A builder of machining cells supplies subcontract shops that cut small parts in lots. It needs a robot arm that loads a compact machining centre through the opening in its side. The arm takes a blank from a tray, exchanges it for the finished part and withdraws. The machine earns nothing while it waits, and shops run two shifts with one operator for several cells.

The cell builder's own fitters install the arm and keep its spares, so motors and bearings should come from catalogues. The machine's cabinet provides drive electronics, a stop circuit, 200 V three-phase, 24 V and air at 0.5 MPa. Some customers will fit their own hand. Neither power failure nor air failure may drop the arm or the work.

The maker is a small machine builder. Tooling for the whole product may cost 40,000 dollars, and fitters must align it with ordinary hand tools.

| Need | Target or limit |
|---|---|
| Volume | 300 a year |
| Reach, arm's root to the centre of the hand's mounting | 870 mm |
| Arm's root above the floor | 1,000 mm |
| Payload at the hand's mounting, hand included | 7 kg |
| Workpieces | 1.5 kg each, 80 to 100 mm across |
| Sideways shift | 600 mm |
| Repeatability | ±0.1 mm |
| Machine's wait per exchange | 8 s at most |
| Floor space under frame and feet | 1,550 × 750 mm |
| Mass | 320 kg at most |
| Hand's mounting face | ISO 9409-1-50-4-M6 |
| Surroundings | coolant spray and chips; splash test to IPX4 |
| Works cost | 14,000 dollars |

The designer's answer:

## What the exchange demands

The shoulder's hardest case is the arm held level. I test it with 7 kg at the fingertips besides the hand, although the rating includes the hand. With estimated masses of 12, 8 and 4 kg for upper arm, forearm and hand, the moment is (12×0.24 + 8×0.65 + 4×0.92 + 7×1.04) × 9.81 = 187 N m.

Repeatability rules out ordinary backlash. At 870 mm, 3 arcminutes already moves the wrist by 0.76 mm.

## Getting sideways without turning the work

| Layout | At the brief's limits | Result |
|---|---|---|
| Waist pivot under the arm | 600 mm sideways at 870 reach takes a 40° swing; the tip draws back 53 mm and the work turns | needs further axes to correct it |
| Rigid ram on a slide | an 870 mm stroke needs a ram longer than 870 mm | withdrawn, it overhangs the 750 mm floor depth |
| Three level hinges on a sideways slide | 475 + 395 = 870 mm; the arm parks folded | chosen |

The slide shifts the whole plane of motion, so the hand's angle does not change.

One gripper would need two trips per exchange. Two grippers at 90° swap parts with a quarter turn: 90/300 = 0.3 s at full speed.

## A heavy base and light links

The mass limit leaves room for iron where weight steadies the arm. On feet 510 mm apart, 280 kg gives 280 × 9.81 × 0.255 = 700 N m against tipping, where the level arm asks 187 N m. Sudden stops ask more, so the feet have lugs for floor anchors.

The links are aluminium boxes. At the upper arm's neck, the two 6 mm side walls, about 31 mm high, give a section modulus near 13,100 mm³. The elbow's 178 N m peak makes 14 MPa there in bending.

A pressure die for the 621 mm upper arm would exceed the tooling allowance. Sand casting needs only patterns, and asks for 1° draft, 2 to 3 mm of machining stock and even walls.

## Four drives

| Axis | Needed | Rated | Peak limit | Motor speed at full axis speed |
|---|---|---|---|---|
| Travel | 112 kg × 2.9 m/s² (full speed in 0.25 s) = 325 N | 540 N | 1,600 N | 2,190 rpm at 730 mm/s |
| Shoulder | 187 N m | 1.91 × 161 × 0.7 = 215 N m | 484 N m | 2,680 rpm at 100°/s |
| Elbow | (8×0.175 + 4×0.445 + 7×0.565) × 9.81 = 70 N m | 88 N m | 178 N m | 2,870 rpm at 170°/s |
| Wrist | (4×0.05 + 7×0.17) × 9.81 = 14 N m | 26 N m | 73 N m | 3,060 rpm at 300°/s |

All three hinges use catalogue strain-wave gears with crossed-roller output bearings. Travel uses a 20 × 20 mm ball screw and two size 25 rails. Travel and shoulder share one 600 W motor type, which saves a spare and serves the cost aim.

The shoulder motor drives its gear directly. An elbow motor on the joint axis would block the way for the lines. It therefore lies in the upper arm and drives a hollow input shaft by belt; the wrist does the same. Their brakes sit on the hollow shafts, so a broken belt drops nothing: 2.5 × 81 = 202 N m at the elbow and 1 × 51 = 51 N m at the wrist, before losses.

Each hinge is carried on one side. The links' sideways steps put about 64 N m of tilt on the shoulder bearing, to be confirmed against its catalogue rating.

Urethane stops meet at 94.5° on the shoulder and 162° on the elbow, just beyond the 90° and 160° limits. The wrist turns ±300° and has software limits only.

## Lines through the joints

Four sealed electrical sockets and an air union sit at the cable tray's end. An energy chain follows the carriage, and a free loop crosses the shoulder.

At the elbow, the lines pass through an acetal sleeve with a 21 mm bore and twist between a tie and a clamp: 160° over 0.46 m, or about 350° per metre. Many robot cables are rated for only 180° per metre, so lines that bear this twist have still to be chosen. The wrist's sleeve is only 187 mm long, so ±300° would mean 1,600° per metre. Its lines stand still instead and end in a rotary union with a slip ring.

## Holding work in coolant

A 1.5 kg part asks about 22 N with half its weight added for acceleration. A falling part can hurt someone, so wet work needs twice the 22 N. With two faces at a friction of 0.2, that takes grippers of 2 × 22 / (2 × 0.2) = 110 N at 0.5 MPa; 74 N would hold only 30 N. Pistons of 20 mm on 10 mm rods push with 118 N before losses, and the grippers are rated at 110 N. The half weight stands for an elbow swing alone (170°/s at 0.57 m gives 5 m/s²), so with a part in the hand the program must keep moves of several axes to the same 5 m/s². A power failure is harsher: 44 N holds a part up to 44/1.5 − 9.8 = 19.5 m/s², while the elbow brake's 202 N m on about 2 kg m² of forearm, hand and parts can give 202/2 × 0.57 = 58 m/s². The rotors' inertia lowers that and has to be reckoned in before release; if the result stays above 19.5, the elbow needs a softer brake or the fingers a shaped grip. Hand and two parts already fill the 7 kg, and cylinders of this size add about 0.2 kg; the drives are reckoned with 4 + 7 = 11 kg, which covers it. The tips open from 72 to 112 mm. A pilot-operated check valve on each gripper shuts in its closing air.

Foam gaskets squeezed from 1.5 to 1 mm seal the flat covers. The motor hood has a welded floor. Lips run on the fast hollow shafts at up to 4.8 m/s (40 mm × π × 2,295 rpm), so two-shift running calls for hardened, ground tracks.

## Making 300 a year

| Pieces | Material | Process |
|---|---|---|
| Bed, pedestal, column | cast iron | sand cast, milled |
| Upper arm, forearm | aluminium A356 | sand cast, milled |
| Saddle, table | mild steel S235 | laser-cut plate, milled |
| Cross bars, riser bars, buffer angles | mild steel S235 | sawn, drilled in jigs |
| Cable arm, motor plates | mild steel S235 | laser-cut |
| Tray, way cover, guards, skirt, hood and its floor, duct and its shelf, column cover, service plate | steel DC01 | laser-cut, bent where needed |
| Link covers, hub and elbow covers, marks, tab strip | aluminium 5052-H32 | laser-cut, bent or rolled where needed |
| Brackets, gripper spacers, fingers, clamp pads | aluminium 6061-T6 | milled |
| Work rest | aluminium 6061-T6 | laser-cut |
| Wrist ring, input housings | aluminium 6061-T6 | turned, milled |
| Motor flange | steel C45 | turned, milled |
| Input shafts | 42CrMo4 | turned, milled, hardened, ground |
| Bearing spacers | mild steel S235 | turned |
| Stops, fingertips | polyurethane | milled |
| Elbow and wrist sleeves | acetal; PA12 | turned; powder-printed |
| Gaskets | closed-cell foam | laser-cut |
| Two signal boards | FR4 | etched, assembled |

Motors, gears, bearings, belts, guides, grippers, valves and connectors are bought.

## Building and servicing it

Rails and screw supports go against milled shoulders. The ball nut and its bracket stay loose until the saddle is run to the fixed support, then they are tightened. This needs no special gauge.

Pedestal and column follow on dowels. Each link is built on the bench with its drive and bolted to the gear before it. Harness, hand and zero marks come next, and the last covers close after the zeros are set.

The shoulder generator's hub reaches back through a seal. With the arm propped, since this motor holds the shoulder's brake, and the generator's screw released through a plug in the upper arm, the motor comes off while the grease stays in.

## Verdict on the brief

| Target | Verdict |
|---|---|
| 300 a year | not shown: low-tooling processes suit it, but the machining and assembly hours for about six arms a week have to be worked out |
| Reach; height of the arm's root | met: 870 mm; 1,000 mm |
| 7 kg payload | met on the motors' rated torque, with 13% spare at the shoulder in the harder test case; bearing rating to be confirmed |
| Parts of 1.5 kg, 80 to 100 mm | opening met, 72 to 112 mm; grip with coolant has a twofold margin at a friction of 0.2, 44 N against 22 N, and is to be tested, brake stops included |
| 600 mm shift | met: 2 mm remains to the buffers at each end |
| ±0.1 mm | to be tested |
| 8 s wait | to be tested; about 4 s estimated |
| 1,550 × 750 mm | met: 1,380 × 658 mm over frame and anchor lugs |
| 320 kg | met: about 280 kg |
| ISO hand face | screw circle, recess and dowel met; missed for hands with a closed middle: the fixed line sleeve stands 12 mm out of the face, so a hand needs a 23 mm bore for sleeve and union. For closed hands, an adapter ring in two parts must enclose the union, let its lines out through slots in the side and carry the same face some 95 mm further out, as the union ends 86 mm out and the recess is 6 mm deep. It adds weight at the wrist and 7 × 9.81 × 0.095 = 6.5 N m of tilt, which the check of the bearings must include |
| Cabinet supplies | met in kind: 200 V, 24 V and 0.5 MPa; can the buyer's cabinet spare 10 A at 200 V and 1.6 + 0.4 = 2 A at 24 V? |
| Two-shift running | not shown: the lives of gears, bearings, ball screw and twisting lines must be calculated for the cycle |
| Catalogue motors and bearings | met for bearings and the two 600 W motors; the elbow and wrist motors are catalogue types with shafts cut to order; will the buyer stock these two ready cut as spares? |
| Alignment with hand tools | met: milled shoulders, dowels and a ball nut that is run in |
| Nothing drops on failure | brakes and check valves fitted; holding to be tested; open for the work when the elbow brake stops a swing, as reckoned above |
| IPX4 | to be tested |
| Tooling, 40,000 dollars | not costed; patterns and drill jigs serve it, and quotes for those of the five castings and for the jigs are needed before release |
| Works cost, 14,000 dollars | not costed; sand castings, flat sheet, the shared motor and catalogue drives serve it, but the whole parts list and assembly must first be priced |

The weak spots are known. Grip is by friction alone, so heavier work needs shaped fingers or larger grippers. The wrist motor runs 2% above its rated speed at full axis speed. The travel brake alone needs an estimated 90 mm to stop the carriage, so a power failure near an end reaches the buffers. The shoulder's line loop must keep its slack. Full-speed blows on the urethane stops remain to be tested.

The model that follows doesn't have the adapter ring. The joint between its two parts, the union's seat and the slots for its lines have still to be worked out, and the bearings checked with its weight and tilt. The ring holds up only deliveries to customers with closed hands.

design.py (build123d, millimetres) builds the pieces and their assembly, and ends with product, the parts list, where each made piece names the folder of its shop programs. Its other words: bodies: what moves as one, the first standing still; joins: how the copies of a body hold; joints: a tree, each at 0 in the pose drawn; stops: copies that meet at the end of a range; couples: gears, screws, belts and cables; cables: drawn only; order: each copy with the way it comes from, and how far; show: about six seconds of the product at work; yearly: how many are made in a year; spec: the ratings, loads, sizes and flows of such a product; drives: what moves each axis; tools: tool points with their payload; unit: two parts of one bought reducer or screw; tolerances: datums, sizes and fits that matter, by piece. Part 1 of 6:

FILE: design.py
"""Four-axis loading arm for a compact machining centre: a travel axis, three level hinges and a double hand."""

import functools
import math
from collections import namedtuple

from build123d import *


# ---------------------------------------------------------------- Axes
# Column, links and hand are drawn about their joint: x along the link, z along the joint axes (the product's y).
SHOULDER_HEIGHT = 1000
UPPER_LENGTH, FORE_LENGTH = 475, 395
SHOULDER_POSE, ELBOW_POSE = 13.5, 148.3  # from upright, and from straight
SHOULDER_LIMIT, ELBOW_LIMIT, WRIST_LIMIT, STROKE = 90, 160, 300, 600
CARRIAGE_Y = 80

# ---------------------------------------------------------------- Shop sizes
DRAFT = 1  # degrees, on all cast walls
STOCK, SHEET, GASKET, LEAD_IN, PLAY = 2, 2, 1, 0.5, 0.04
PILOT_PLAY, RIM_PLAY = 0.02, 0.3  # a gear's input is centred by its spigot, so its rim lies free in the casting
BEARING_PLAY, SLEEVE_PRESS = 0.01, 0.1  # H7 seats for the outer rings; acetal in aluminium
SHAFT_PRESS, SHAFT_PLAY, SEAL_PRESS = 0.01, 0.02, 0.2  # k5 seats; g6 under hubs; the rubber case of a seal
DOWEL_PLAY, DOWEL_POSITION = 0.03, 0.035  # the holes that go over a pair of pressed dowels are reamed that much larger
FOAM, LIMITER = 1.5, 9  # the gaskets are squeezed to the thickness of the washers that lie in them
PITCH = {3: 0.5, 4: 0.7, 5: 0.8, 6: 1, 8: 1.25, 10: 1.5, 12: 1.75, 16: 2, 20: 1.5, 25: 1.5, 32: 1.5}  # M20 and up are gland threads
CLEARANCE = {3: 3.4, 4: 4.5, 5: 5.5, 6: 6.6, 8: 9, 10: 11, 12: 13.5}
COUNTERBORE = {3: 6.5, 4: 8, 5: 10, 6: 11, 8: 15, 10: 18, 12: 20}
SOCKET = {3: 2.5, 4: 3, 5: 4, 6: 5, 8: 6, 10: 8, 12: 10}
CAP_HEAD = {3: 5.5, 4: 7, 5: 8.5, 6: 10, 8: 13, 10: 16, 12: 18}
BUTTON_HEAD = {4: 7.6, 5: 9.5, 6: 10.5}
PAN_HEAD = {3: (5.6, 2.4), 4: (8, 3.1), 5: (9.5, 3.7)}
LUG_LONG, TIE, TICK = 13, (3.6, 0.8), (1, 0.3)  # an earth lug; a cable tie's band; a milled index line
NUT = {4: (7, 3.2), 6: (10, 5.2), 16: (24, 14.8)}
LIP = 8  # the depth of a cast lip that carries a gasket across a room
COVER_BOSS = 16  # in both links, the bosses beyond the first pair end that far behind the blue cover's seat

# ---------------------------------------------------------------- Drives: catalogue sizes
# Hat-type strain-wave gears with a crossed-roller bearing. z: the flexspline's back; plate: the housing flange under it.
Gear = namedtuple("Gear", "od ring_pcd race spline out_pcd cup length flange outer spline_h screw bolts z plate hub bore o_ring face_ring")
SHOULDER = Gear(142, 132, 116, 110, 100, 82, 44, 4, 22, 17, 5, 12, 83, 8, 12, 14, 118, 86)
ELBOW = Gear(110, 102, 90, 85, 77, 63, 37, 4, 16, 14, 4, 12, 204, 6, 12, 35, 91, 65)
WRIST = Gear(90, 84, 74, 70, 62, 51, 34, 4, 14, 13, 3, 8, 349, 6, 10, 25, 75, 52)
SEAL_WIDTH, SEAL_STEP, O_CORD, O_GROOVE, GENERATOR_HUB = 5, 3, 1.5, (2, 1.15), 25  # an output seal is SEAL_STEP larger than its gear
DIAPHRAGM, SPIGOT = 1, 2  # the spigot enters the flexspline's flange, and stops 1 short of its diaphragm
# Servo motors: flange face at z = 0, shaft along +z. The shafts of the two short ones are cut to order.
Servo = namedtuple("Servo", "frame case brake encoder pilot pcd screw shaft reach key")
TRAVEL_MOTOR = Servo(60, 112, 46, 25, 50, 70, 5, 14, 30, 5)
SHOULDER_MOTOR = Servo(60, 112, 46, 25, 50, 70, 5, 14, 30, 5)
ELBOW_MOTOR = Servo(80, 59, 0, 16, 70, 90, 5, 14, 14, 5)
WRIST_MOTOR = Servo(60, 51.5, 0, 16, 50, 70, 4, 10, 14, 3)
MOTOR_FLANGE, ENCODER_R, MOTOR_ROOM = 7, 22, 2.5  # MOTOR_ROOM: from a motor to a cast face
# Belt stages, HTD 5M. front: the pulleys' front face; teeth: motor, joint; brake: diameter, thickness, bolt circle;
# sleeve: outside, bore, how far it stands out of the shaft; spacer: under the belt guard; bundle: half width and height of the lines on it.
Stage = namedtuple("Stage", "gear motor front width teeth centres brake bearing collar shaft_bore sleeve boss nose plate posts spacer bundle ties")
ELBOW_STAGE = Stage(ELBOW, ELBOW_MOTOR, 152.5, 12, (28, 35), 171.2, (76, 20, 66), 47, 40, 27, (25, 21, 2.5), 78, 56, (96, 110), (30, 49),
                    18, (12, 6), (-262, -246))
WRIST_STAGE = Stage(WRIST, WRIST_MOTOR, 268, 12, (20, 24), 95, (62, 20, 53), 37, 28, 18, (16, 13, 1), 64, 43, (104, 66), (42, 26),
                    22, (11, 4), (-116,))
BELT_PITCH, BELT_WIDTH, BELT_BACK, PITCH_LINE, MOTOR_PLATE, BELT_TAKE_UP = 5, 9, 1.7, 0.57, 3, 2
GUARD, GUARD_STUD, PULLEY_RECESS = 1.5, 10, 2
CIRCLIP = {25: (1.2, 23.9), 35: (1.5, 33)}  # DIN 471: thickness, groove
NOSE, NOSE_SEAT, NOSE_SEAL = 5.5, 4.5, 7  # a hollow shaft reaches into the next link, where a seal that much larger runs on it
NOSE_LEAD, NOSE_ROOM = (1.5, 30), (3, 8)  # its ISO 6194-1 lead-in: rise, angle; the recess behind the seal: that much larger, depth
SLEEVE_BOSS, SLEEVE_SEAT, SLEEVE_PLAY = 44, (36, 8), 0.2  # behind the forearm's hub; its spot face and the seat's length; end play
BEARING_WIDTH, SPACER_RING, INPUT_SEAL, WASHER = 7, 1.5, 4, 1.5
BEARING_FLOAT, SPACER_PLAY, SPACER_EDGE = 0.3, 0.1, 0.25  # the housing's land is that much shorter than the spacer between the inner rings
BRAKE_SUNK = 5  # the brakes' screw heads lie under their faces, away from the belts
KEY, KEY_SEAT, KEY_LONG = 3, 1.8, (22, 8)  # the hollow shafts' thin walls take a small key, and the hubs are finished to suit: 4 N m at most

# ---------------------------------------------------------------- Travel unit, about mid stroke
BAR = (560, 80, 30)
BAR_Z, BAR_Y, FOOT_X, BAR_BOLT = 45, (-390, 590), 255, (78, 20)
BED_Y, BED_HALF, BED_WALL, BED_STOCK = (-580, 800), 110, 14, 3
BED_Z, DECK_Z, RIM_Z, END_Z = BAR_Z + BAR[2], 166, 236, 291
BED_RIBS = (-280, -40, 200, 440)
DRAIN, DRAIN_POINTS = 16, [(0, -540), (0, -160), (0, 80), (0, 320), (-75, 655), (75, 655), (0, 760)]
PAD_Z, STRIP_Z, STRIP, RAIL_X = 174, 204, (28, 1040), 58
DATUM = 7  # a shoulder this wide is left beside each rail, each screw support and the motor bracket
RAIL, RAIL_PITCH, RAIL_HOLES = (23, 880, 22), 60, 15  # size 25 profile rail
BLOCK, BLOCK_HOLES, BLOCK_Y = (48, 84, 36), 35, 65
SCREW_D, SCREW_LEAD, SCREW_HALF, JOURNAL, SCREW_Z = 20, 20, 455, 15, PAD_Z + 28
SUPPORT, SUPPORT_BOLT, FIXED_BOLT, FIXED_LONG, FLOAT_LONG = (70, 48, 38), 27, 7.5, 27, 20  # BK15 and BF15
FIXED_Y, FLOAT_Y, COUPLING_Y, COUPLING, MOTOR_Y = 460, -460, 503, (39, 42), 555
COUPLING_HUB, COUPLING_SCREW = 15, (13, 5.5)  # a clamp screw: off the axis, and its seat over the slit
MOTOR_BRACKET, BRACKET_BOLT, BRACKET_Z, BRACKET_SUNK, KEY_NOTCH = (110, 20, 65), 44, 171, 16, (10, 7)
BALL_NUT, NUT_FLANGE, NUT_PCD, NUT_BRACKET = (39, 55), (62, 10), 50, (70, 40, 60)
NUT_BORE, TABLE_DRAIN = 40, 10
SADDLE, RISER, RISER_X, RISER_BOLTS = (280, 220, 20), (25, 40), 127.5, (-90, 0, 90)  # the table has the saddle's size
SADDLE_Z, LAND, NUT_SUNK = STRIP_Z + BLOCK[2], 2, 10  # the land under the saddle is the blocks' datum
TABLE_DOWEL_Y, PEDESTAL_DOWEL, TRAVEL_MARK = 45, (71, 92), 100
ANGLE, ANGLE_Y, BUFFER, BUFFER_Z = (60, 10, 32), 452, (25, 40), 49
BUFFER_STUD, ANCHOR, FOOT_HIGH = 18, (58, 13), 100
WAY_HALF, WAY_SKIRT = 113, 30
SPLASH_SEAT, SPLASH_SPACER, SPLASH_HALF, SPLASH_Z, SPLASH_LIP = 107, 40, 670, (210, 316), 16
SPLASH_SCREW_Z, SPLASH_PITCH = 223, 325
TRAY_X, TRAY, TRAY_Y, TRAY_SIDE, TRAY_END, TRAY_BOLT = -172, 112, (-520, 640), 40, 82, 20
CHAIN_X, CHAIN, CHAIN_ROOM, CHAIN_Y, CHAIN_RUN = -186, (56, 36), (38, 25), (95, 135), 175  # CHAIN_Y: its end brackets; CHAIN_RUN: each straight run
LINES = {"power": (-10.5, 12), "signal": (2.5, 10), "air": (12.5, 6)}  # place across the chain, diameter
TRAVEL_LINES, TRAY_TIES, TRAY_BUNDLE = {"motor": (3.5, 8), "encoder": (-4, 6)}, (-250, 130, 500), (38, 8, 8)  # they lie tied beside the chain
CLAMP_LONG, CLAMP_BOLT, CLAMP_Y, CLAMP_BITE = 20, 23.5, 78, 0.3
ARM_PLATE, ARM_BOLTS = 4, (35, 70)
TABLE_Z = SADDLE_Z + SADDLE[2] + RISER[1]
PEDESTAL, PEDESTAL_Z, PEDESTAL_WALL, PEDESTAL_ROOF = (160, 210), TABLE_Z + SADDLE[2], 10, 20
ENTRY_Z, ENTRIES, LINE_WAY = 350, {"power": (-50, 32), "signal": (0, 32), "air": (42, 20)}, 50  # place and thread of each gland
SKIRT_X, SKIRT_HALF, SKIRT_Z, SKIRT_LIP = (-65, 90), 131, (325, 604), 26
SKIRT_TAB, SKIRT_SCREW_X, SKIRT_SCREW_Z, SPACER = (-77, 515), -66, (345, 508), 25

# ---------------------------------------------------------------- Column: x up from the shoulder axis
COLUMN_FOOT, COLUMN_HALF, COLUMN_BEND, COLUMN_TOP, COLUMN_NECK, COLUMN_CORNER = -440, 85.5, -150, 42, 74, 14
COLUMN_FRONT, COLUMN_BACK, COLUMN_REAR, LEDGE, COLUMN_WALL = 3, 120, 143, -99, 9
STOP_ANGLE, LEDGE_RIDGE = 94.5, -94  # the ledge is milled so that the stop blocks land flat at that angle
NOSE_R, HEAD_R, HEAD_FRONT, MOTOR_WAY = 52, 78, 55, 44
FLANGE, FLANGE_Z, FLANGE_HALF, FOOT_BOLT_Y, FOOT_BOLT_Z = 22, (-25, 185), 70, 52, (-10, 170)
COVER_FOOT, COVER_TAB, COVER_SCREWS = -405, (58, 16), [(-357, 75.5), (-357, -75.5), (0, 69), (0, -69), (52, 0)]
HOOD_X, HOOD_HALF, HOOD_LONG, HOOD_DRIP = (-61, 36), 45, 115, 5
DOOR_WAY, DOOR_WAY_Z = (10, 11.2, 4, 10), 65  # the bush that is squeezed round the door switch's lead: hole, outside, bore, length
POST_Y, POST, POST_TOP, POST_FRONT, POST_SCREW = 40, 14, 86, 54, 70
DUCT_HALF, DUCT_X, DUCT_Z, DUCT_BACK, DUCT_CORNER, SHELF_X = 93, (61, 153), (50, 110), 88, 7, 89
MARK_PAD, MARK_OUT, MARK_FRONT, MARK_HOLE = 25.5, 88, 89, 18
MARK_SEAT, MARK_WIDE, COLUMN_MARK_Z, HUB_MARK_Z = 79.5, 8, 115, 126
HARNESS_GLAND = 32
COLUMN_GLAND, BATTERY_BOARD, BATTERY_AT, TERMINAL_AT, STANDOFF = -310, (80, 76), (-175, 30), (-250, -38), 10
CELL_AT, CELL_SCREW = (20, 0), (6, 23.24)  # the AA holder and its two fixing holes
BATTERY_PLUGS = {"arm": (-26, 0), "trunk": (-12, 0), "encoder": (2, 14), "door": (2, -14)}

# ---------------------------------------------------------------- Upper arm
HUB_R, ELBOW_R, HUB_FACE, UPPER_FACE, UPPER_BACK, UPPER_SEAM, WALL = 79.5, 66.5, 122, 140, 245, 236, 6
SLOPE, BACK_ROUND = ((-34, 150), (78, 245)), 10
BOX_END, STEP_END, STEP_BACK, NECK, NECK_HALF, NECK_BACK, FRAME_BACK = 364, 377, 224, (395, 416), 41, 186, 155
BAND, TRAY_START, HUB_POCKET = (355, 364), 86, (58, 77)
LUG_X, LUG_Y, LUG_SEAT = (30, 104), 64, 77
STOP, STOP_X, STOP_Z, STOP_PITCH, STOP_SUNK = (52, 22, 15), 61, 134, 22, 11
STOP_SHORE = 95  # Shore A, of the blocks' cast polyurethane
UPPER_COVER_START, COVER_INSET = 82, 2
UPPER_SCREWS = [(155, 68), (325, 63.2), (450, 59.6)]
CLAMP_PAD, UPPER_PADS, UPPER_PAD_Z = (18, 7), (142, 177), 224
STRIP_X, STRIP_PLATE, STRIP_SCREWS = 370.5, (11, 72), (155, 183, 211)
HUB_COVER_HALF, HUB_COVER_END, JUNCTION_X, HARNESS_WAY = 68, 102, 170, (94, 18, 180)
JUNCTION_Z, SIGNAL_X, SIGNAL_BLOCK, SIGNAL_SCREW = UPPER_BACK - WALL - 6, 128, (24, 30, 16), 20
NECK_POST, MOTOR_CAP = (-87, 42), (55, 62, 1.5)  # the belt guard's front posts; bore, flange and height of the cap behind the encoder
ZERO_MARK, ZERO_PITCH, INDEX_LINE = (11, 38), 28, 0.3
COVER_NOTCH, GASKET_LAND = 3, 6  # the cover's gap round a stop lug, and the land under its edge there
# The elbow's stop block, which sits over a rib on the upper arm's back
ELBOW_STOP_ANGLE, ELBOW_STOP_X, ELBOW_STOP, ELBOW_STOP_PITCH = 162, 157, (60, 29), 22  # long, high
STOP_RIB, RIB_ROOT, RIB_PLAY = (44, 14, 23), 3, 1

# ---------------------------------------------------------------- Forearm
FORE_R, FORE_HALF, FORE_HUB, FORE_FACE, FORE_SIDE, FORE_BACK, FORE_CHAMFER = 65, 52, 237, 253, 310, 335, 16
HEAD_END, HEAD_BACK, BOSS_END = 118, 342, 378
RECESS, RECESS_END, RECESS_BLOCK, FORE_TRAY, FORE_COVER_START = 279, 86, (72, 38), 100, 96
EAR, EAR_HALF, EAR_Z, EAR_BUFFER, EAR_X, EAR_BUFFER_Z = 88, 7.5, (262, 292), (18, 11), 77, 246
BULGE_WALL, BULGE_TAIL = 5, (40, 12)  # the forearm's back is raised over the wrist motor and its encoder's plug
FORE_SCREWS = [(110, 44.5), (110, -44.5), (315, 44.5), (315, -44.5), (439, 0)]
DRAINS, FORE_PADS, FORE_PAD_OUT = (437, 11.5), (298, 333), 58
SERVICE_X, SERVICE_Z, SERVICE_SEAT, SERVICE_SCREWS = (122, 270), (254, 308), 49.5, (62, 20)
CONTROL_X, CONTROL_PITCH, WINDOW, WINDOW_FLOOR = 194, 28.5, (112, 24), 38
HAND_BOARD, HAND_BOARD_X, VALVE_X = (40, 70), 74, 185
HAND_PLUGS = {"arm": (0, 0), "encoder": (13, -18), "brake": (0, 22), "valves": (13, 16), "jaws": (13, -3)}
INLET_Y, INLET_Z = -9, 4.5  # on the valves' manifold
HEAD_CLAMP, HEAD_CLAMP_X, HEAD_CLAMP_BOLT, HEAD_CLAMP_SPACER = (12, 44, 7), 49, 17, 30  # half of the clamp that grips the lines behind the elbow
HEAD_LINES = {"power": (-8.5, 5), "signal": (0, 6), "air": (8, 4)}  # place across it, diameter

# ---------------------------------------------------------------- Hand: x out from the wrist axis, y across the jaws
RING_R, RING_Z, RING_WALL, RING_HUB, RING_BACK = 59, (386, 434), 6, 38, 12
TOOL_PCD, TOOL_PILOT, TOOL_RECESS = 50, 31.5, 6  # ISO 9409-1-50-4-M6
BRACKET_THICK, BRACKET_HALF, BRACKET_REACH, BRACKET_R = 18, 27, 66, 36
HAND_Z = RING_Z[1] + BRACKET_THICK / 2
GRIPPER_X, GRIPPER_HALF, GRIPPER_CAP, GRIPPER_WIDE, GRIPPER_BOLT, GRIPPER_DOWEL = (77, 120), 31, 41, 52, 20, 9
JAW_X, JAW_Y, JAW_WIDE, JAW_RANGE, RODS = (78, 136), (58, 73), 38, (-17, 3), [(87.5, -10), (106.5, 11)]
FINGER_X, FINGER_Y, FINGER_WIDE, FINGER_SCREW = (121, 166, 178), (65, 70, 78), (40, 60), (129.5, 13)
TIP_FACE, TIP_RECESS, TIP_SCREW = 53, (16, 10, 4), (172, 23)  # the recess: half width at mouth and floor, depth
TIP_GROOVE, TIP_GROOVES = (1.5, 1), (170, 174)
PORT_X, PORT_Y, REST, REST_SCREW = 92, 12, (104, 147, 24, 6), (115, 17)
PINION, SPLITTER, SPLITTER_X, SPLITTER_SCREW = 10, (22, 12, 9), 40, 7.5
CHECK_VALVE, BRANCH, SIDE_PORT, PILOT_TUBE = (10, 24), (8, 20), (14, 9), 3  # diameter and height of each; the side port's reach and height
# The wrist's sleeve stands still; a rotary union behind the hand bracket takes up the whole turn
SLEEVE_FLANGE, SLEEVE_BELL, SLEEVE_SCREW, SLEEVE_END, SLEEVE_SLOT, SLEEVE_LANE = 56, 7, (16, 16), 446, (3, 6), 4  # the four tubes lie on SLEEVE_LANE
UNION, UNION_STEM, UNION_EAR, UNION_SOCKET = (38, 68), 22, (24, 5), 10
UNION_PORT, UNION_PORT_Z, UNION_PORT_PITCH, UNION_PORT_TURN, UNION_LEAD_Z = 4, 468, 8, 20, 508


# ================================================================ Features that many pieces use
ADD, CUT = Mode.ADD, Mode.SUBTRACT
UP, DOWN = (0, 0, 1), (0, 0, -1)
LEAN = math.tan(math.radians(DRAFT))
Bore = namedtuple("Bore", "kind at along d depth through")  # kind: drill, flat, ream or tap


def polar(r, degrees):
    return r * math.cos(math.radians(degrees)), r * math.sin(math.radians(degrees))


def circle_of(pcd, count, start=0, x=0):
    return [(x + u, v) for u, v in (polar(pcd / 2, start + 360 * k / count) for k in range(count))]


def corners(dx, dy, x=0, y=0):
    return [(x + i * dx, y + j * dy) for i in (-1, 1) for j in (-1, 1)]


def both_sides(points):
    return [(x, s * y) for x, y in points for s in (1, -1)]


def bores(kind, d, depth, points, z=None, along=DOWN, through=False):
    """Holes that start at points, (x, y) on the level z or (x, y, z)."""
    return [Bore(kind, Vector(*p) if z is None else Vector(*p, z), Vector(along).normalized(), d, depth, through) for p in points]


def passes(size, depth, points, z=None, along=DOWN, sunk=0):
    """Clearance holes for screws, counterbored by sunk."""
    return bores("drill", CLEARANCE[size], depth, points, z, along, True) + (bores("flat", COUNTERBORE[size], sunk, points, z, along) if sunk else [])


def spot_faces(table, d, lift):
    return [Bore("flat", h.at - h.along * lift, h.along, d, lift, False) for h in table]


def pilot(hole):
    """The drill that goes before a tap or a reamer: its diameter and its depth."""
    if hole.kind == "tap":
        return round(hole.d - PITCH[hole.d] + 0.01, 1), hole.depth + (0 if hole.through else 2 * PITCH[hole.d])
    return (round(hole.d - 0.2, 1), hole.depth + (0 if hole.through else 1)) if hole.kind == "ream" else (hole.d, hole.depth)


def drill(*tables):
    """Cuts the holes of the tables: threads at their major diameter, blind ones with the drill's point."""
    tools = []
    for hole in (h for table in tables for h in table):
        (d, depth), r = pilot(hole), hole.d / 2
        end = [(0, hole.depth)] if hole.through or hole.kind == "flat" else [(d / 2, hole.depth), (d / 2, depth), (0, depth + 0.3 * d)]
        tools.append(Plane(hole.at, z_dir=hole.along).location * spun(dict.fromkeys([(0, 0), (r, 0), (r, hole.depth), *end])))
    add(tools, mode=CUT)


def spun(profile):
    """The solid that a profile of (radius, z) gives about z."""
    return Solid.revolve(Face(Wire.make_polygon([(r, 0, z) for r, z in profile])), 360, Axis.Z)


def turn(profile, mode=ADD, at=Location()):
    add(at * spun(profile), mode=mode)


def disc(d, z0, z1, at=((0, 0),), mode=ADD, bore=0):
    add([Pos(*p) * spun([(bore / 2, z0), (d / 2, z0), (d / 2, z1), (bore / 2, z1)]) for p in at], mode=mode)


def seat(d, mouth, floor, x=0):
    """Cuts a bore with a lead-in."""
    way = math.copysign(1, floor - mouth)
    turn([(0, mouth), (d / 2 + LEAD_IN, mouth), (d / 2, mouth + way * LEAD_IN), (d / 2, floor), (0, floor)], CUT, Pos(x, 0))


def polygon(points, r=0):
    """An outline; r rounds all its corners, and a third number rounds that corner."""
    with BuildSketch(mode=Mode.PRIVATE) as s:
        Polygon(*[p[:2] for p in points], align=None)
        for p in points:
            if size := (p[2] if len(p) > 2 else r):
                fillet(s.vertices().sort_by_distance((*p[:2], 0))[0], size)
    face = s.face()
    return face if face.normal_at().Z > 0 else -face


def rectangle(x0, x1, y0, y1, r=0):
    return polygon([(x0, y0), (x1, y0), (x1, y1), (x0, y1)], r)


def symmetric(half, r=0):
    """An outline from its half on +y."""
    return polygon([*half, *[(p[0], -p[1], *p[2:]) for p in reversed(half) if p[1]]], r)


def round_face(r, x=0, y=0):
    return Pos(x, y) * Face(Wire.make_circle(r))


def merged(faces, less=(), r=0):
    """Outlines joined into one, less others; r rounds the corners that point out."""
    with BuildSketch(mode=Mode.PRIVATE) as s:
        add(faces)
        if less:
            add(less, mode=CUT)
    face = s.faces().sort_by(SortBy.AREA)[-1]
    if r:
        face = Face(face.outer_wire().offset_2d(-r).offset_2d(r))
    return face if face.normal_at().Z > 0 else -face


def link_outline(r0, r1, length, x=0):
    """Two round ends and their tangents."""
    slant = math.degrees(math.acos((r0 - r1) / length))
    (u0, v0), (u1, v1) = polar(r0, slant), polar(r1, slant)
    a, b, c, d = (x + u0, -v0), (x + length + u1, -v1), (x + length + u1, v1), (x + u0, v0)
    return Face(Wire([Edge.make_line(a, b), Edge.make_three_point_arc(b, (x + length + r1, 0), c), Edge.make_line(c, d),
                      Edge.make_three_point_arc(d, (x - r0, 0), a)]))


def prism(face, z0, z1, mode=ADD, plane=Plane.XY):
    extrude(plane.location * Pos(0, 0, z0) * face, z1 - z0, dir=plane.z_dir, mode=mode)


def slab(x0, x1, y0, y1, z0, z1, r=0, mode=ADD):
    prism(rectangle(x0, x1, y0, y1, r), z0, z1, mode)


def drafted(face, z0, z1, edge=0):
    """A cast shape that narrows from its outline at z0 to z1, where edge rounds it."""
    solid = Solid.extrude(face, (0, 0, abs(z1 - z0)))
    solid = solid.draft(solid.faces().sort_by(Axis.Z)[1:-1], Plane.XY, DRAFT)
    solid = solid.fillet(edge, solid.faces().sort_by(Axis.Z)[-1].edges()) if edge else solid
    return Pos(0, 0, z0) * (solid if z1 > z0 else solid.mirror(Plane.XY))


def parted(face, parting, z0, z1, edge=0):
    """A cast shape with draft both ways from the parting."""
    return [drafted(face, parting, z0, edge), drafted(face, parting, z1, edge)]


def bent(path, thick=SHEET, radius=SHEET):
    """The section of a bent sheet that lies to the left of the path."""
    ways = [(Vector(b) - Vector(a)).normalized() for a, b in zip(path, path[1:])]
    near, far = [], []
    for p, a, b in zip(path, [ways[0], *ways], [*ways, ways[-1]]):
        middle = (a + b).normalized()
        q = Vector(p) + Vector(-middle.Y, middle.X) * (thick / middle.dot(a))
        left = a.cross(b).Z
        near.append((*p, (radius + thick * (left > 0)) * bool(left)))
        far.append((q.X, q.Y, (radius + thick * (left < 0)) * bool(left)))
    return polygon(near + far[::-1])


SIDE = Plane(origin=(0, 0, 0), x_dir=(1, 0, 0), z_dir=(0, -1, 0))  # sketches of (x, z)
END = Plane.YZ  # sketches of (y, z)
ALONG_Y = Rot(-90, 0, 0)


def threads(*tables):
    """The tapped holes of a bought part."""
    return [{"male": False, "d": h.d, "pitch": PITCH[h.d], "from": tuple(h.at), "to": tuple(h.at + h.along * h.depth)} for t in tables
            for h in t if h.kind == "tap"]


def stud(d, length, pitch=None):
    return {"male": True, "d": d, "pitch": pitch or PITCH[d], "from": (0, 0, 0), "to": (0, 0, -length)}


# ================================================================ Standard parts
@functools.cache
def make_screw(name):
    standard, size = name.split(" M")
    d, length = map(int, size.split("x"))
    shank = [(0, -length), (0.39 * d, -length), (d / 2, -length + 0.11 * d), (d / 2, 0)]
    with BuildPart() as p:
        if standard == "ISO4762":
            r, high, key = CAP_HEAD[d] / 2, d, SOCKET[d]
            turn([*shank, (r, 0), (r, 0.9 * d), (r - 0.1 * d, d), (0, d)])
        elif standard == "ISO7380":
            r, high, key = BUTTON_HEAD[d] / 2, 0.55 * d, SOCKET[d - 1]
            turn([*shank, (r, 0), (r, 0.08 * d), (0.9 * r, 0.22 * d), (0.7 * r, 0.42 * d), (0.4 * d, high), (0, high)])
        else:
            r, high = PAN_HEAD[d][0] / 2, PAN_HEAD[d][1]
            turn([*shank, (r, 0), (r, 0.45 * high), (0.85 * r, 0.78 * high), (0.6 * r, high), (0, high)])
        with BuildSketch(Plane.XY.offset(high)):
            if standard == "ISO7045":
                Rectangle(r, 0.2 * d)
                Rectangle(0.2 * d, r)
            else:
                RegularPolygon(key / 2, 6, major_radius=False)
        extrude(amount=-0.55 * high, mode=CUT)
    return p.part


def hexagon(flats, z0, z1, mode=ADD):
    prism(polygon(circle_of(flats / math.cos(math.pi / 6), 6)), z0, z1, mode)


@functools.cache
def make_nut(size):
    with BuildPart() as p:
        hexagon(NUT[size][0], 0, NUT[size][1])
        disc(size, 0, NUT[size][1], mode=CUT)
    return p.part


@functools.cache
def make_ring(bore, outside, wide):
    """A washer or a bearing's ring."""
    with BuildPart() as p:
        disc(outside, 0, wide, bore=bore)
    return p.part


@functools.cache
def make_earth_lug():
    """A ring lug with teeth that bite through paint; its barrel points along x."""
    with BuildPart() as p:
        prism(link_outline(4, 2, 6), 0, 1)
        slab(6, LUG_LONG, -2, 2, 0, 4)
        disc(4.3, 0, 1, mode=CUT)
    return p.part


@functools.cache
def make_dowel(d, length):
    with BuildPart() as p:
        turn([(0, 0), (0.4 * d, 0), (d / 2, 0.1 * d), (d / 2, length - 0.1 * d), (0.4 * d, length), (0, length)])
    return p.part


def make_o_ring(bore):
    with BuildPart() as p:
        Torus((bore + O_CORD) / 2, O_CORD / 2)
    return p.part


def make_lip_seal(shaft, bore, wide):
    r, R = shaft / 2, (bore + SEAL_PRESS) / 2
    with BuildPart() as p:
        turn([(R, 0), (R, wide), (r + 0.8, wide), (r, 1.2), (r, 0.4), (r + 1.2, 0.4), (r + 1.9, wide - 1.2), (R - 1.2, wide - 1.2), (R - 1.2, 0)])
    return p.part


@functools.cache
def make_buffer(d, long, size, thread):
    """A urethane buffer on a stud, with a hexagon socket."""
    with BuildPart() as p:
        turn([(0, -thread), (size / 2, -thread), (size / 2, 0), (d / 2, 0), (d / 2, long - 1.5), (d / 2 - 1.5, long), (0, long)])
        hexagon(size + 1, long / 2, long, CUT)
    return p.part


@functools.cache
def make_spacer(size, flats, long, thread):
    """A hexagon spacer with a stud and a tapped hole."""
    with BuildPart() as p:
        hexagon(flats, 0, long)
        disc(size, -thread, 0)
        disc(size, 2, long, mode=CUT)
    return p.part


def spacer_threads(size, long, thread):
    return [stud(size, thread), *threads(bores("tap", size, long - 2, [(0, 0)], long))]


def tie_slots(half, high, points, turned=0):
    """Two slots in a sheet for a cable tie at each point; the lines run along x, unless all is turned."""
    for x, y in points:
        for s in (1, -1):
            prism(Rot(0, 0, turned) * Pos(x, y + s * (half + 0.9)) * rectangle(-TIE[0] / 2 - 0.7, TIE[0] / 2 + 0.7, -1, 1, 0.5), 0, high, CUT)


def make_cable_tie(half, high, sheet):
    """It binds a flat bundle of lines to the sheet under z = 0."""
    wide, thick = TIE
    with BuildPart() as p:
        prism(polygon([(-half - thick, -sheet - thick, thick), (half + thick, -sheet - thick, thick), (half + thick, high + thick, 2 + thick),
                       (-half - thick, high + thick, 2 + thick)]), -wide / 2, wide / 2, plane=END)
        prism(polygon([(-half, -sheet), (half, -sheet), (half, high, 2), (-half, high, 2)]), -wide, wide, CUT, END)
        slab(-wide / 2 - 1, wide / 2 + 1, -2.5, 2.5, -sheet - 4, -sheet)
    return p.part


@functools.cache
def make_gland(size, thread, *ways):
    """A cable gland; ways: (x, y, diameter) of each hole in its seal."""
    with BuildPart() as p:
        disc(size, -thread, 0)
        hexagon(size + 4, 0, 5)
        turn([(0, 5), (size / 2 + 1, 5), (size / 2 + 1, 14), (size / 2 - 1, 18), (0, 18)])
        for x, y, d in ways:
            disc(d + 0.4, -thread, 18, [(x, y)], CUT)
    return p.part


@functools.cache
def make_panel_nut(size, flats, high):
    with BuildPart() as p:
        prism(polygon(circle_of(flats / math.cos(math.pi / 6), 6, 30)), 0, high)
        disc(size, 0, high, mode=CUT)
    return p.part


# ================================================================ Motors
def motor_bolts(m):
    return circle_of(m.pcd, 4, 45)


def motor_taps(m):
    """The short motors have tapped flanges; the long ones have clearance holes."""
    return bores("tap", m.screw, MOTOR_FLANGE, motor_bolts(m), 0, through=True) if m.case < 100 else []


def motor_section(m):
    half, cut = m.frame / 2, 0.2 * m.frame
    return symmetric([(-half, half - cut), (cut - half, half - cut), (cut - half, half), (half - cut, half), (half - cut, half - cut), (half, half - cut)], 1.5)


def power_plug(m):
    """How far behind the flange the power socket is."""
    return m.case - (19 if m.case < 100 else 9)


def encoder_plug(m):
    return m.case + m.brake + 5


def make_motor_case(m):
    half = m.frame / 2
    with BuildPart() as p:
        slab(-half, half, -half, half, -MOTOR_FLANGE, 0, 4)
        prism(motor_section(m), -m.case, -MOTOR_FLANGE)
        turn([(0, 0), (m.pilot / 2 - 0.02, 0), (m.pilot / 2 - 0.02, 2.5), (m.pilot / 2 - 0.5, 3), (0, 3)])
        slab(-half - 8, -half, -8, 8, -power_plug(m) - 7, -power_plug(m) + 7, 1)  # power socket
        disc(0.55 * m.frame + 1, -m.case + 6, -8, mode=CUT)  # air gap
        disc(m.shaft + 0.1, -m.case, 3, mode=CUT)
        drill(motor_taps(m) or passes(m.screw, MOTOR_FLANGE, motor_bolts(m), 0))
    return p.part


def rotor_tap(m):
    return bores("tap", 4, 10, [(0, 0)], m.reach)


def make_motor_rotor(m):
    with BuildPart() as p:
        disc(m.shaft - 0.02, -m.case - m.brake - m.encoder + 4, m.reach)
        disc(0.55 * m.frame, -m.case + 6.1, -8.1)
        if m is not TRAVEL_MOTOR:
            if m.case < 100:
                disc(m.shaft + 4, 3.2, 1 + MOTOR_PLATE)  # the pulley's shoulder
            slab(0, m.shaft / 2 + 0.4 * m.key, -m.key / 2, m.key / 2, m.reach - min(11, m.reach - 5), m.reach - 1)
            drill(rotor_tap(m))
    return p.part


def make_motor_brake(m):
    with BuildPart() as p:
        prism(motor_section(m), -m.case - m.brake, -m.case)
        disc(m.shaft + 0.1, -m.case - m.brake, -m.case, mode=CUT)
    return p.part


def make_motor_encoder(m):
    top, r = -m.case - m.brake, ENCODER_R
    with BuildPart() as p:
        turn([(0, top), (r, top), (r, top - m.encoder + 2), (r - 2, top - m.encoder), (0, top - m.encoder)])
        slab(-m.frame / 2 - 4, 0, -6, 6, -encoder_plug(m) - 4, -encoder_plug(m) + 4, 1)  # signal socket
        disc(m.shaft + 0.1, top - m.encoder + 3, top, mode=CUT)
    return p.part


# ================================================================ Strain-wave gears and their input stages
def ring_bolts(g, x=0):
    return circle_of(g.ring_pcd, g.bolts, 180 / g.bolts, x)


def output_bolts(g, x=0):
    return circle_of(g.out_pcd, g.bolts, 180 / g.bolts, x)


def spline_face(g):
    return g.z + g.length


def ring_taps(g, x=0):
    return bores("tap", g.screw, {5: 12.5, 4: 10.5, 3: 7.5}[g.screw], ring_bolts(g, x), g.z - g.plate)


def output_taps(g):
    return bores("tap", g.screw, 2.6 * g.screw + 1, output_bolts(g), spline_face(g) - g.spline_h)


def make_flexspline(g):
    """The recess in its flange is the pilot for the input side."""
    r, pilot_r, top = g.cup / 2, g.race / 2, g.z + g.flange
    with BuildPart() as p:
        turn([(r - 0.5, top - DIAPHRAGM), (pilot_r, top - DIAPHRAGM), (pilot_r, g.z + 0.3), (pilot_r + 0.3, g.z), (g.od / 2 - 0.02, g.z),
              (g.od / 2 - 0.02, top), (r, top), (r, spline_face(g) - 1), (r - 0.5, spline_face(g) - 1)])
        drill(passes(g.screw, g.flange, ring_bolts(g), g.z + g.flange))
    return p.part


def raceway(g, r):
    middle = g.z + g.flange + g.outer / 2
    return [(r, middle - 3), (r + 2, middle), (r, middle + 3)]


def make_outer_ring(g):
    z0, z1, r = g.z + g.flange, g.z + g.flange + g.outer, g.race / 2
    with BuildPart() as p:
        turn([(r, z0), *raceway(g, r), (r, z1), (g.od / 2 - 0.02, z1), (g.od / 2 - 0.02, z0)])
        drill(passes(g.screw, g.outer, ring_bolts(g), z1))
    return p.part


def make_inner_ring(g):
    z0, z1, r = g.z + g.flange + 1, spline_face(g) - g.spline_h, g.race / 2 - 0.05
    with BuildPart() as p:
        turn([(r, z0), *raceway(g, r), (r, z1), (g.cup / 2 + 1.5, z1), (g.cup / 2 + 1.5, z0)])
        drill(output_taps(g))
    return p.part


def make_circular_spline(g):
    with BuildPart() as p:
        disc(g.spline - 0.02, spline_face(g) - g.spline_h, spline_face(g), bore=g.cup + 0.2)
        drill(passes(g.screw, g.spline_h, output_bolts(g), spline_face(g)))
    return p.part


def generator_span(g):
    return spline_face(g) - g.spline_h, spline_face(g) - 4


def keyway(bore, key, z0, z1):
    disc(bore, z0, z1, mode=CUT)
    slab(0, bore / 2 + 0.4 * key + 0.2, -key / 2 - 0.01, key / 2 + 0.01, z0, z1, mode=CUT)


def make_wave_generator(g):
    z0, z1 = generator_span(g)
    with BuildPart() as p:
        disc(g.cup - 1.2, z0, z1)
        if g is SHOULDER:  # its hub reaches back through the seal, so that the motor comes off dry
            end = g.z - g.plate + SHOULDER_MOTOR.reach
            disc(32, g.z + 7, z0)
            turn([(0, g.z - 3), (GENERATOR_HUB / 2 - 1, g.z - 3), (GENERATOR_HUB / 2, g.z - 1), (GENERATOR_HUB / 2, z0), (0, z0)])
            disc(22, end + 4, z1, mode=CUT)
            disc(CLEARANCE[4], end, z1, mode=CUT)
            keyway(g.bore, SHOULDER_MOTOR.key, g.z - 3, end)
        else:
            keyway(g.bore, KEY, z0, z1)
    return p.part


def seal_floor(mouth):
    return mouth - SEAL_WIDTH - LEAD_IN


def gear_seat(g, mouth, x=0):
    """Cuts the bore for a gear, and the wider one for its output seal, which stops on the step."""
    seat(g.od + SEAL_STEP, mouth, seal_floor(mouth), x)
    seat(g.od, seal_floor(mouth), g.z - g.plate, x)


def o_ring_groove(g):
    """It lies under the flexspline's clamped flange, inside the ring screws."""
    disc(g.o_ring + 2 * O_GROOVE[0], g.z - O_GROOVE[1], g.z, mode=CUT, bore=g.o_ring)


def face_ring_groove(g):
    """In the link that a gear turns: its O-ring keeps the grease from the output screws."""
    disc(g.face_ring + 2 * O_GROOVE[0], spline_face(g), spline_face(g) + O_GROOVE[1], mode=CUT, bore=g.face_ring)


def plate_rim(g):
    """The flange under a gear, from its rim in to its spigot."""
    r, z, spigot, c = (g.od - RIM_PLAY) / 2, g.z - g.plate, (g.race - PILOT_PLAY) / 2, LEAD_IN
    return [(r - c, z), (r, z + c), (r, g.z - c), (r - c, g.z), (spigot, g.z), (spigot, g.z + SPIGOT - c), (spigot - c, g.z + SPIGOT)]


FLANGE_SEAL, FLANGE_BOSS, FLANGE_BORE = (32, INPUT_SEAL), (79, 5), 28  # the boss keeps the motor's threads blind
FLANGE_TAPS = bores("tap", 5, 8.5, motor_bolts(SHOULDER_MOTOR), SHOULDER.z - SHOULDER.plate, UP)
FLANGE_HOLES = FLANGE_TAPS + passes(5, SHOULDER.plate, ring_bolts(SHOULDER), SHOULDER.z - SHOULDER.plate, UP)


def flange_profile():
    g, c, r, seal, boss = SHOULDER, LEAD_IN, SHOULDER_MOTOR.pilot / 2, FLANGE_SEAL[0] / 2, FLANGE_BOSS[0] / 2
    z, top = g.z - g.plate, g.z + FLANGE_BOSS[1]
    return [(r + c, z), *plate_rim(g), (boss, g.z + SPIGOT), (boss, top - c), (boss - c, top), (seal + c, top), (seal, top - c), (seal, top - INPUT_SEAL),
            (FLANGE_BORE / 2, top - INPUT_SEAL), (FLANGE_BORE / 2, z + 3.5), (r, z + 3.5), (r, z + c)]


def make_motor_flange():
    with BuildPart() as p:
        turn(flange_profile())
        o_ring_groove(SHOULDER)
        drill(FLANGE_HOLES)
    return p.part


def brake_face(s):
    return s.front + s.width + 2 + s.brake[1]


def bearing_places(s):
    return brake_face(s), generator_span(s.gear)[0] - 10 - BEARING_WIDTH


def brake_taps(s):
    return bores("tap", 3, 7, circle_of(s.brake[2], 3), brake_face(s), UP)


def housing_holes(s):
    return brake_taps(s) + passes(s.gear.screw, s.gear.plate, ring_bolts(s.gear), s.gear.z)


def housing_profile(s):
    g, (front, rear), r, c = s.gear, bearing_places(s), (s.bearing + BEARING_PLAY) / 2, LEAD_IN
    end, step = rear + BEARING_WIDTH + SPACER_RING + INPUT_SEAL + c, s.bearing / 2 - 1.5
    return [(r + c, front), (s.boss / 2 - c, front), (s.boss / 2, front + c), (s.boss / 2, g.z - g.plate), *plate_rim(g),
            (s.nose / 2, g.z + SPIGOT), (s.nose / 2, end - c), (s.nose / 2 - c, end),
            (r + c, end), (r, end - c), (r, rear - BEARING_FLOAT), (step, rear - BEARING_FLOAT), (step, front + BEARING_WIDTH), (r, front + BEARING_WIDTH),
            (r, front + c)]


def input_housing(s):
    with BuildPart() as p:
        turn(housing_profile(s))
        o_ring_groove(s.gear)
        drill(housing_holes(s))
    return p.part


def tube_profile(outside, bore, z0, z1, c):
    outer, inner = outside / 2, bore / 2
    return [(inner + c, z0), (outer - c, z0), (outer, z0 + c), (outer, z1 - c), (outer - c, z1), (inner + c, z1), (inner, z1 - c), (inner, z0 + c)]


def spacer_profile(s):
    front, rear = bearing_places(s)
    return tube_profile(s.collar, s.gear.bore + SPACER_PLAY, front + BEARING_WIDTH, rear, SPACER_EDGE)


def bearing_spacer(s):
    """The front bearing is pressed home on it, inner ring to inner ring. That bearing's outer ring locates the shaft; the rear one floats."""
    with BuildPart() as p:
        turn(spacer_profile(s))
    return p.part


def clip_places(s):
    return s.front - CIRCLIP[s.gear.bore][0], generator_span(s.gear)[1]


def key_places(s):
    """Middle and length of the key under pulley and brake, and of the one under the wave generator."""
    z0, z1 = generator_span(s.gear)
    return (s.front + 2 + KEY_LONG[0] / 2, KEY_LONG[0]), ((z0 + z1) / 2, KEY_LONG[1])


def shaft_span(s):
    return s.front - 3.5, spline_face(s.gear) + NOSE


def shaft_rounds(s):
    """Diameter, start and end of each ground length: under pulley and brake, a bearing, a relief, a bearing, the seal's collar, and the nose."""
    (z0, z1), (front, rear), slip, tight = shaft_span(s), bearing_places(s), s.gear.bore - SHAFT_PLAY, s.gear.bore + SHAFT_PRESS
    relief, collar = front + BEARING_WIDTH, rear + BEARING_WIDTH
    return [(slip, z0, front), (tight, front, relief), (slip, relief, rear), (tight, rear, collar), (s.collar, collar, collar + 10), (slip, collar + 10, z1)]


def seal_tracks(s):
    """From the collar to the nose, on both of which a lip runs: this length is induction-hardened and tempered, then ground."""
    return bearing_places(s)[1] + BEARING_WIDTH + SPACER_RING, shaft_span(s)[1]


def shaft_profile(s, stock=0):
    """With stock, as it leaves the lathe."""
    b, c, ((slip, z0, front), (tight, _, relief), (_, _, rear), _, (collar, z2, z3), (_, _, z1)) = s.shaft_bore / 2, LEAD_IN, shaft_rounds(s)
    steps = [(slip / 2, z0 + c), (slip / 2, front - 1), (tight / 2, front), (tight / 2, relief), (slip / 2, relief + 1),
             (slip / 2, rear - 1), (tight / 2, rear)]
    lead = (NOSE_LEAD[0] + stock) / math.tan(math.radians(NOSE_LEAD[1]))
    return [(b + c, z0), (slip / 2 - c, z0), *([(tight / 2 + stock, z0 + c + stock)] if stock else steps), (tight / 2 + stock, z2),
            (collar / 2 + stock, z2), (collar / 2 + stock, z3 - c - stock), (collar / 2 - c, z3),
            (slip / 2 + stock, z3), (slip / 2 + stock, z1 - lead), (slip / 2 - NOSE_LEAD[0], z1), (b + c, z1), (b, z1 - c), (b, z0 + c)]


def clip_grooves(shaft, places):
    """Start, width and diameter of the groove for a circlip at each place."""
    thick, d = CIRCLIP[shaft]
    return [(z - 0.05, thick + 0.1, d) for z in places]


def cut_grooves(shaft, places):
    for z, wide, d in clip_grooves(shaft, places):
        disc(shaft + 1, z, z + wide, mode=CUT, bore=d)

def input_shaft(s):
    r = s.gear.bore / 2
    with BuildPart() as p:
        turn(shaft_profile(s))
        cut_grooves(s.gear.bore, clip_places(s))
        for z, long in key_places(s):
            with BuildSketch(Plane.YZ.offset(r - KEY_SEAT)):
                with Locations((0, z)):
                    SlotOverall(long, KEY, rotation=90)
            extrude(amount=KEY_SEAT, mode=CUT)
    return p.part


@functools.cache
def make_key(long):
    with BuildPart() as p:
        with BuildSketch(Plane.YZ):
            SlotOverall(long - 0.1, KEY, rotation=90)
        extrude(amount=KEY)
    return p.part


@functools.cache
def make_circlip(shaft):
    thick, groove = CIRCLIP[shaft]
    with BuildPart() as p:
        disc(shaft + 4.5, 0, thick, bore=groove)
        slab(-shaft, 0, -2, 2, 0, thick, mode=CUT)
    return p.part


def make_brake_body(s):
    z1, (d, thick, pcd) = brake_face(s), s.brake
    with BuildPart() as p:
        disc(d, z1 - thick, z1, bore=s.bearing - 3)
        disc(pcd - 8, z1 - thick + 2.9, z1 - thick + 6.1, mode=CUT)
        drill(passes(3, thick, circle_of(pcd, 3), z1 - thick, UP, BRAKE_SUNK))
    return p.part


def make_brake_disc(s):
    z1, (_, thick, pcd) = brake_face(s), s.brake
    with BuildPart() as p:
        disc(s.collar, s.front + s.width, z1)
        disc(s.gear.bore + 7, s.front + s.width, z1 - 2)
        disc(pcd - 9, z1 - thick + 3, z1 - thick + 6)
        keyway(s.gear.bore, KEY, s.front + s.width, z1)
    return p.part


def tip_radius(teeth):
    return teeth * BELT_PITCH / math.tau - PITCH_LINE


def make_pulley(s, which):
    teeth, r = s.teeth[which], tip_radius(s.teeth[which])
    with BuildPart() as p:
        disc(2 * r, s.front, s.front + s.width)
        disc(3.2, s.front, s.front + s.width, circle_of(2 * r - 1.1, teeth), CUT)
        for z in (s.front, s.front + s.width - 1):
            disc(2 * r + 4, z, z + 1)
        keyway(*((s.gear.bore, KEY) if which else (s.motor.shaft, s.motor.key)), s.front, s.front + s.width)
        if not which:
            disc(s.motor.shaft + 7, s.front, s.front + PULLEY_RECESS, mode=CUT)  # for the end washer
    return p.part


def make_belt(s):
    small, large = map(tip_radius, s.teeth)
    with BuildPart() as p:
        prism(link_outline(small + BELT_BACK, large + BELT_BACK, s.centres, -s.centres), s.front + (s.width - BELT_WIDTH) / 2,
              s.front + (s.width + BELT_WIDTH) / 2)
        prism(link_outline(small + 0.02, large + 0.02, s.centres, -s.centres), s.front, s.front + s.width, CUT)
    return p.part


def motor_face(s):
    return s.front + s.width + 1 + MOTOR_PLATE


def post_points(s, x):
    return corners(*s.posts, x - s.centres)


def motor_plate(s):
    """Its slots let the motor slide to tension the belt."""
    with BuildPart() as p:
        with BuildSketch():
            RectangleRounded(*s.plate, 5)
            Circle(s.motor.pilot / 2 + 0.1, mode=CUT)
            with Locations(motor_bolts(s.motor)):
                Circle(CLEARANCE[s.motor.screw] / 2, mode=CUT)
            with Locations(corners(*s.posts)):
                SlotCenterToCenter(2 * BELT_TAKE_UP, CLEARANCE[s.motor.screw], mode=CUT)
        extrude(amount=MOTOR_PLATE)
    return p.part


def guard_face(s):
    """The belt guard's front, on which the lines lie."""
    return motor_face(s) - MOTOR_PLATE - s.spacer - GUARD


def guard_posts(s):
    return post_points(s, 0) + both_sides([NECK_POST]) * (s is ELBOW_STAGE)


def belt_guard(s, outline, hole, more=()):
    """It keeps the lines off belt and pulleys, and they are tied to it."""
    with BuildPart() as p:
        prism(outline, 0, GUARD)
        disc(hole, 0, GUARD, mode=CUT)
        tie_slots(s.bundle[0], GUARD, [(x, 0) for x in s.ties])
        drill(passes(s.motor.screw, GUARD, guard_posts(s), GUARD), more)
    return p.part


def make_elbow_belt_guard():
    """The ties are on its tail, so that the lines have a long way to twist in. The brake's lead drops through its waist."""
    s, (x, y), r = ELBOW_STAGE, NECK_POST, 31
    back, front, half = -s.centres - s.posts[0] - 9, -s.centres + s.posts[0] + 9, s.posts[1] + 6
    side = [(s.ties[0] - 7, s.bundle[0] + 6), (back, s.bundle[0] + 12), (back, half), (front, half), (front, r), (x - 7, r), (x - 7, y + 6), (x + 7, y + 6),
            (x + 7, r), (-r, r)]
    return belt_guard(s, merged([symmetric(side, 3), link_outline(r, r, 2 * r, -2 * r)]), s.sleeve[0] + 1)


def make_wrist_belt_guard():
    """It carries the wrist's sleeve. The tubes rise through the notch at its back."""
    s, r = WRIST_STAGE, 32
    back, notch = -s.centres - s.posts[0] - 6, s.ties[0] - 6
    return belt_guard(s, merged([symmetric([(notch, 17), (back, 17), (back, r), (-r, r)], 3), link_outline(r, r, 2 * r, -2 * r)]), 2 * s.sleeve[0],
                      passes(3, GUARD, both_sides([SLEEVE_SCREW]), GUARD))


NOSE_FLOOR = spline_face(ELBOW) + NOSE_ROOM[1]
SLEEVE_FACE = NOSE_FLOOR + SLEEVE_SEAT[1]
SLEEVE_CLIPS = (NOSE_FLOOR - CIRCLIP[ELBOW_STAGE.sleeve[0]][0], SLEEVE_FACE + SLEEVE_PLAY)  # on a milled face at each side of the hub


def elbow_sleeve_profile():
    outside, bore, proud = ELBOW_STAGE.sleeve
    return tube_profile(outside, bore, shaft_span(ELBOW_STAGE)[0] - proud, SLEEVE_CLIPS[1] + 4, LEAD_IN)


def make_elbow_cable_sleeve():
    """It turns with the output and keeps the cables off the fast shaft."""
    with BuildPart() as p:
        turn(elbow_sleeve_profile())
        cut_grooves(ELBOW_STAGE.sleeve[0], SLEEVE_CLIPS)
    return p.part


SLEEVE_FLANGE_Z = (guard_face(WRIST_STAGE) + GUARD, shaft_span(WRIST_STAGE)[0] - WRIST_STAGE.sleeve[2])
SLEEVE_INSERTS = bores("drill", 4, SLEEVE_FLANGE_Z[1] - SLEEVE_FLANGE_Z[0], both_sides([SLEEVE_SCREW]), SLEEVE_FLANGE_Z[0], UP, True)  # for M3 inserts


def make_wrist_cable_sleeve():
    """It stands still, and so do the hand's lines in it: they enter over a bell-mouth, and its slotted end holds the union's stator."""
    (outer, inner), (z0, z1), rim = (d / 2 for d in WRIST_STAGE.sleeve[:2]), SLEEVE_FLANGE_Z, SLEEVE_FLANGE / 2
    with BuildPart() as p:
        section = polygon([(inner, z0, SLEEVE_BELL), (rim, z0), (rim, z1), (outer, z1, 1), (outer, SLEEVE_END - LEAD_IN), (outer - LEAD_IN, SLEEVE_END),
                           (inner, SLEEVE_END)])
        revolve(SIDE.location * section, Axis.Z)
        slab(-rim, rim, -SLEEVE_SLOT[0] / 2, SLEEVE_SLOT[0] / 2, SLEEVE_END - SLEEVE_SLOT[1], SLEEVE_END, mode=CUT)
        drill(SLEEVE_INSERTS)
    return p.part


def make_elbow_input_housing():
    return input_housing(ELBOW_STAGE)


def make_wrist_input_housing():
    return input_housing(WRIST_STAGE)


def make_elbow_input_shaft():
    return input_shaft(ELBOW_STAGE)


def make_wrist_input_shaft():
    return input_shaft(WRIST_STAGE)


def make_elbow_bearing_spacer():
    return bearing_spacer(ELBOW_STAGE)


def make_wrist_bearing_spacer():
    return bearing_spacer(WRIST_STAGE)


def make_elbow_motor_plate():
    return motor_plate(ELBOW_STAGE)


def make_wrist_motor_plate():
    return motor_plate(WRIST_STAGE)


# ================================================================ Travel unit: apart from the carriage's skirt
BAR_TRAY_TAPS = bores("tap", 5, 12, [(TRAY_X + s * TRAY_BOLT, 0) for s in (1, -1)], BAR[2])
BAR_EARTH = bores("tap", 4, 9, [(TRAY_X - TRAY / 2 - 9, -26)], BAR[2])
BAR_HOLES = (bores("drill", 17.5, BAR[2], [(-FOOT_X, 0), (FOOT_X, 0)], BAR[2], through=True)  # it is levelled between two nuts on each foot
             + BAR_TRAY_TAPS + BAR_EARTH + passes(12, BAR[2], corners(*BAR_BOLT), BAR[2]))


def make_cross_bar():
    with BuildPart() as p:
        Box(*BAR, align=(Align.CENTER, Align.CENTER, Align.MIN))
        drill(BAR_HOLES)
    return p.part


def make_levelling_foot():
    with BuildPart() as p:
        turn([(0, 0), (40, 0), (40, 6), (14, 14), (8, 14), (8, FOOT_HIGH), (0, FOOT_HIGH)])
        hexagon(19, 14, 24)
        prism(link_outline(39, 16, ANCHOR[0]), 0, 6)  # a lug for the floor anchor
        disc(ANCHOR[1], 0, 6, [(ANCHOR[0], 0)], CUT)
    return p.part


RAIL_POINTS = [(0, (k - RAIL_HOLES // 2) * RAIL_PITCH) for k in range(RAIL_HOLES)]
RAIL_TAPS = bores("tap", 6, 15, [(s * RAIL_X, y) for s in (1, -1) for _, y in RAIL_POINTS], STRIP_Z)
ANGLE_BOLTS = (26, 48)
ANGLE_TAPS = bores("tap", 6, 13, [(s * RAIL_X, e * (ANGLE_Y + y)) for s in (1, -1) for e in (1, -1) for y in ANGLE_BOLTS], STRIP_Z)
SUPPORT_POINTS = [*corners(SUPPORT_BOLT, FIXED_BOLT, 0, FIXED_Y + FIXED_LONG / 2), (-SUPPORT_BOLT, FLOAT_Y - FLOAT_LONG / 2),
                  (SUPPORT_BOLT, FLOAT_Y - FLOAT_LONG / 2)]
SUPPORT_TAPS = bores("tap", 5, 14, SUPPORT_POINTS, PAD_Z)
BRACKET_TAPS = bores("tap", 8, 13, [(s * BRACKET_BOLT, MOTOR_Y - MOTOR_BRACKET[1] / 2) for s in (1, -1)], BRACKET_Z)
WAY_POINTS = [(x, y) for y in (BED_Y[0] + 9, BED_Y[1] - 9) for x in (-75, 0, 75)]
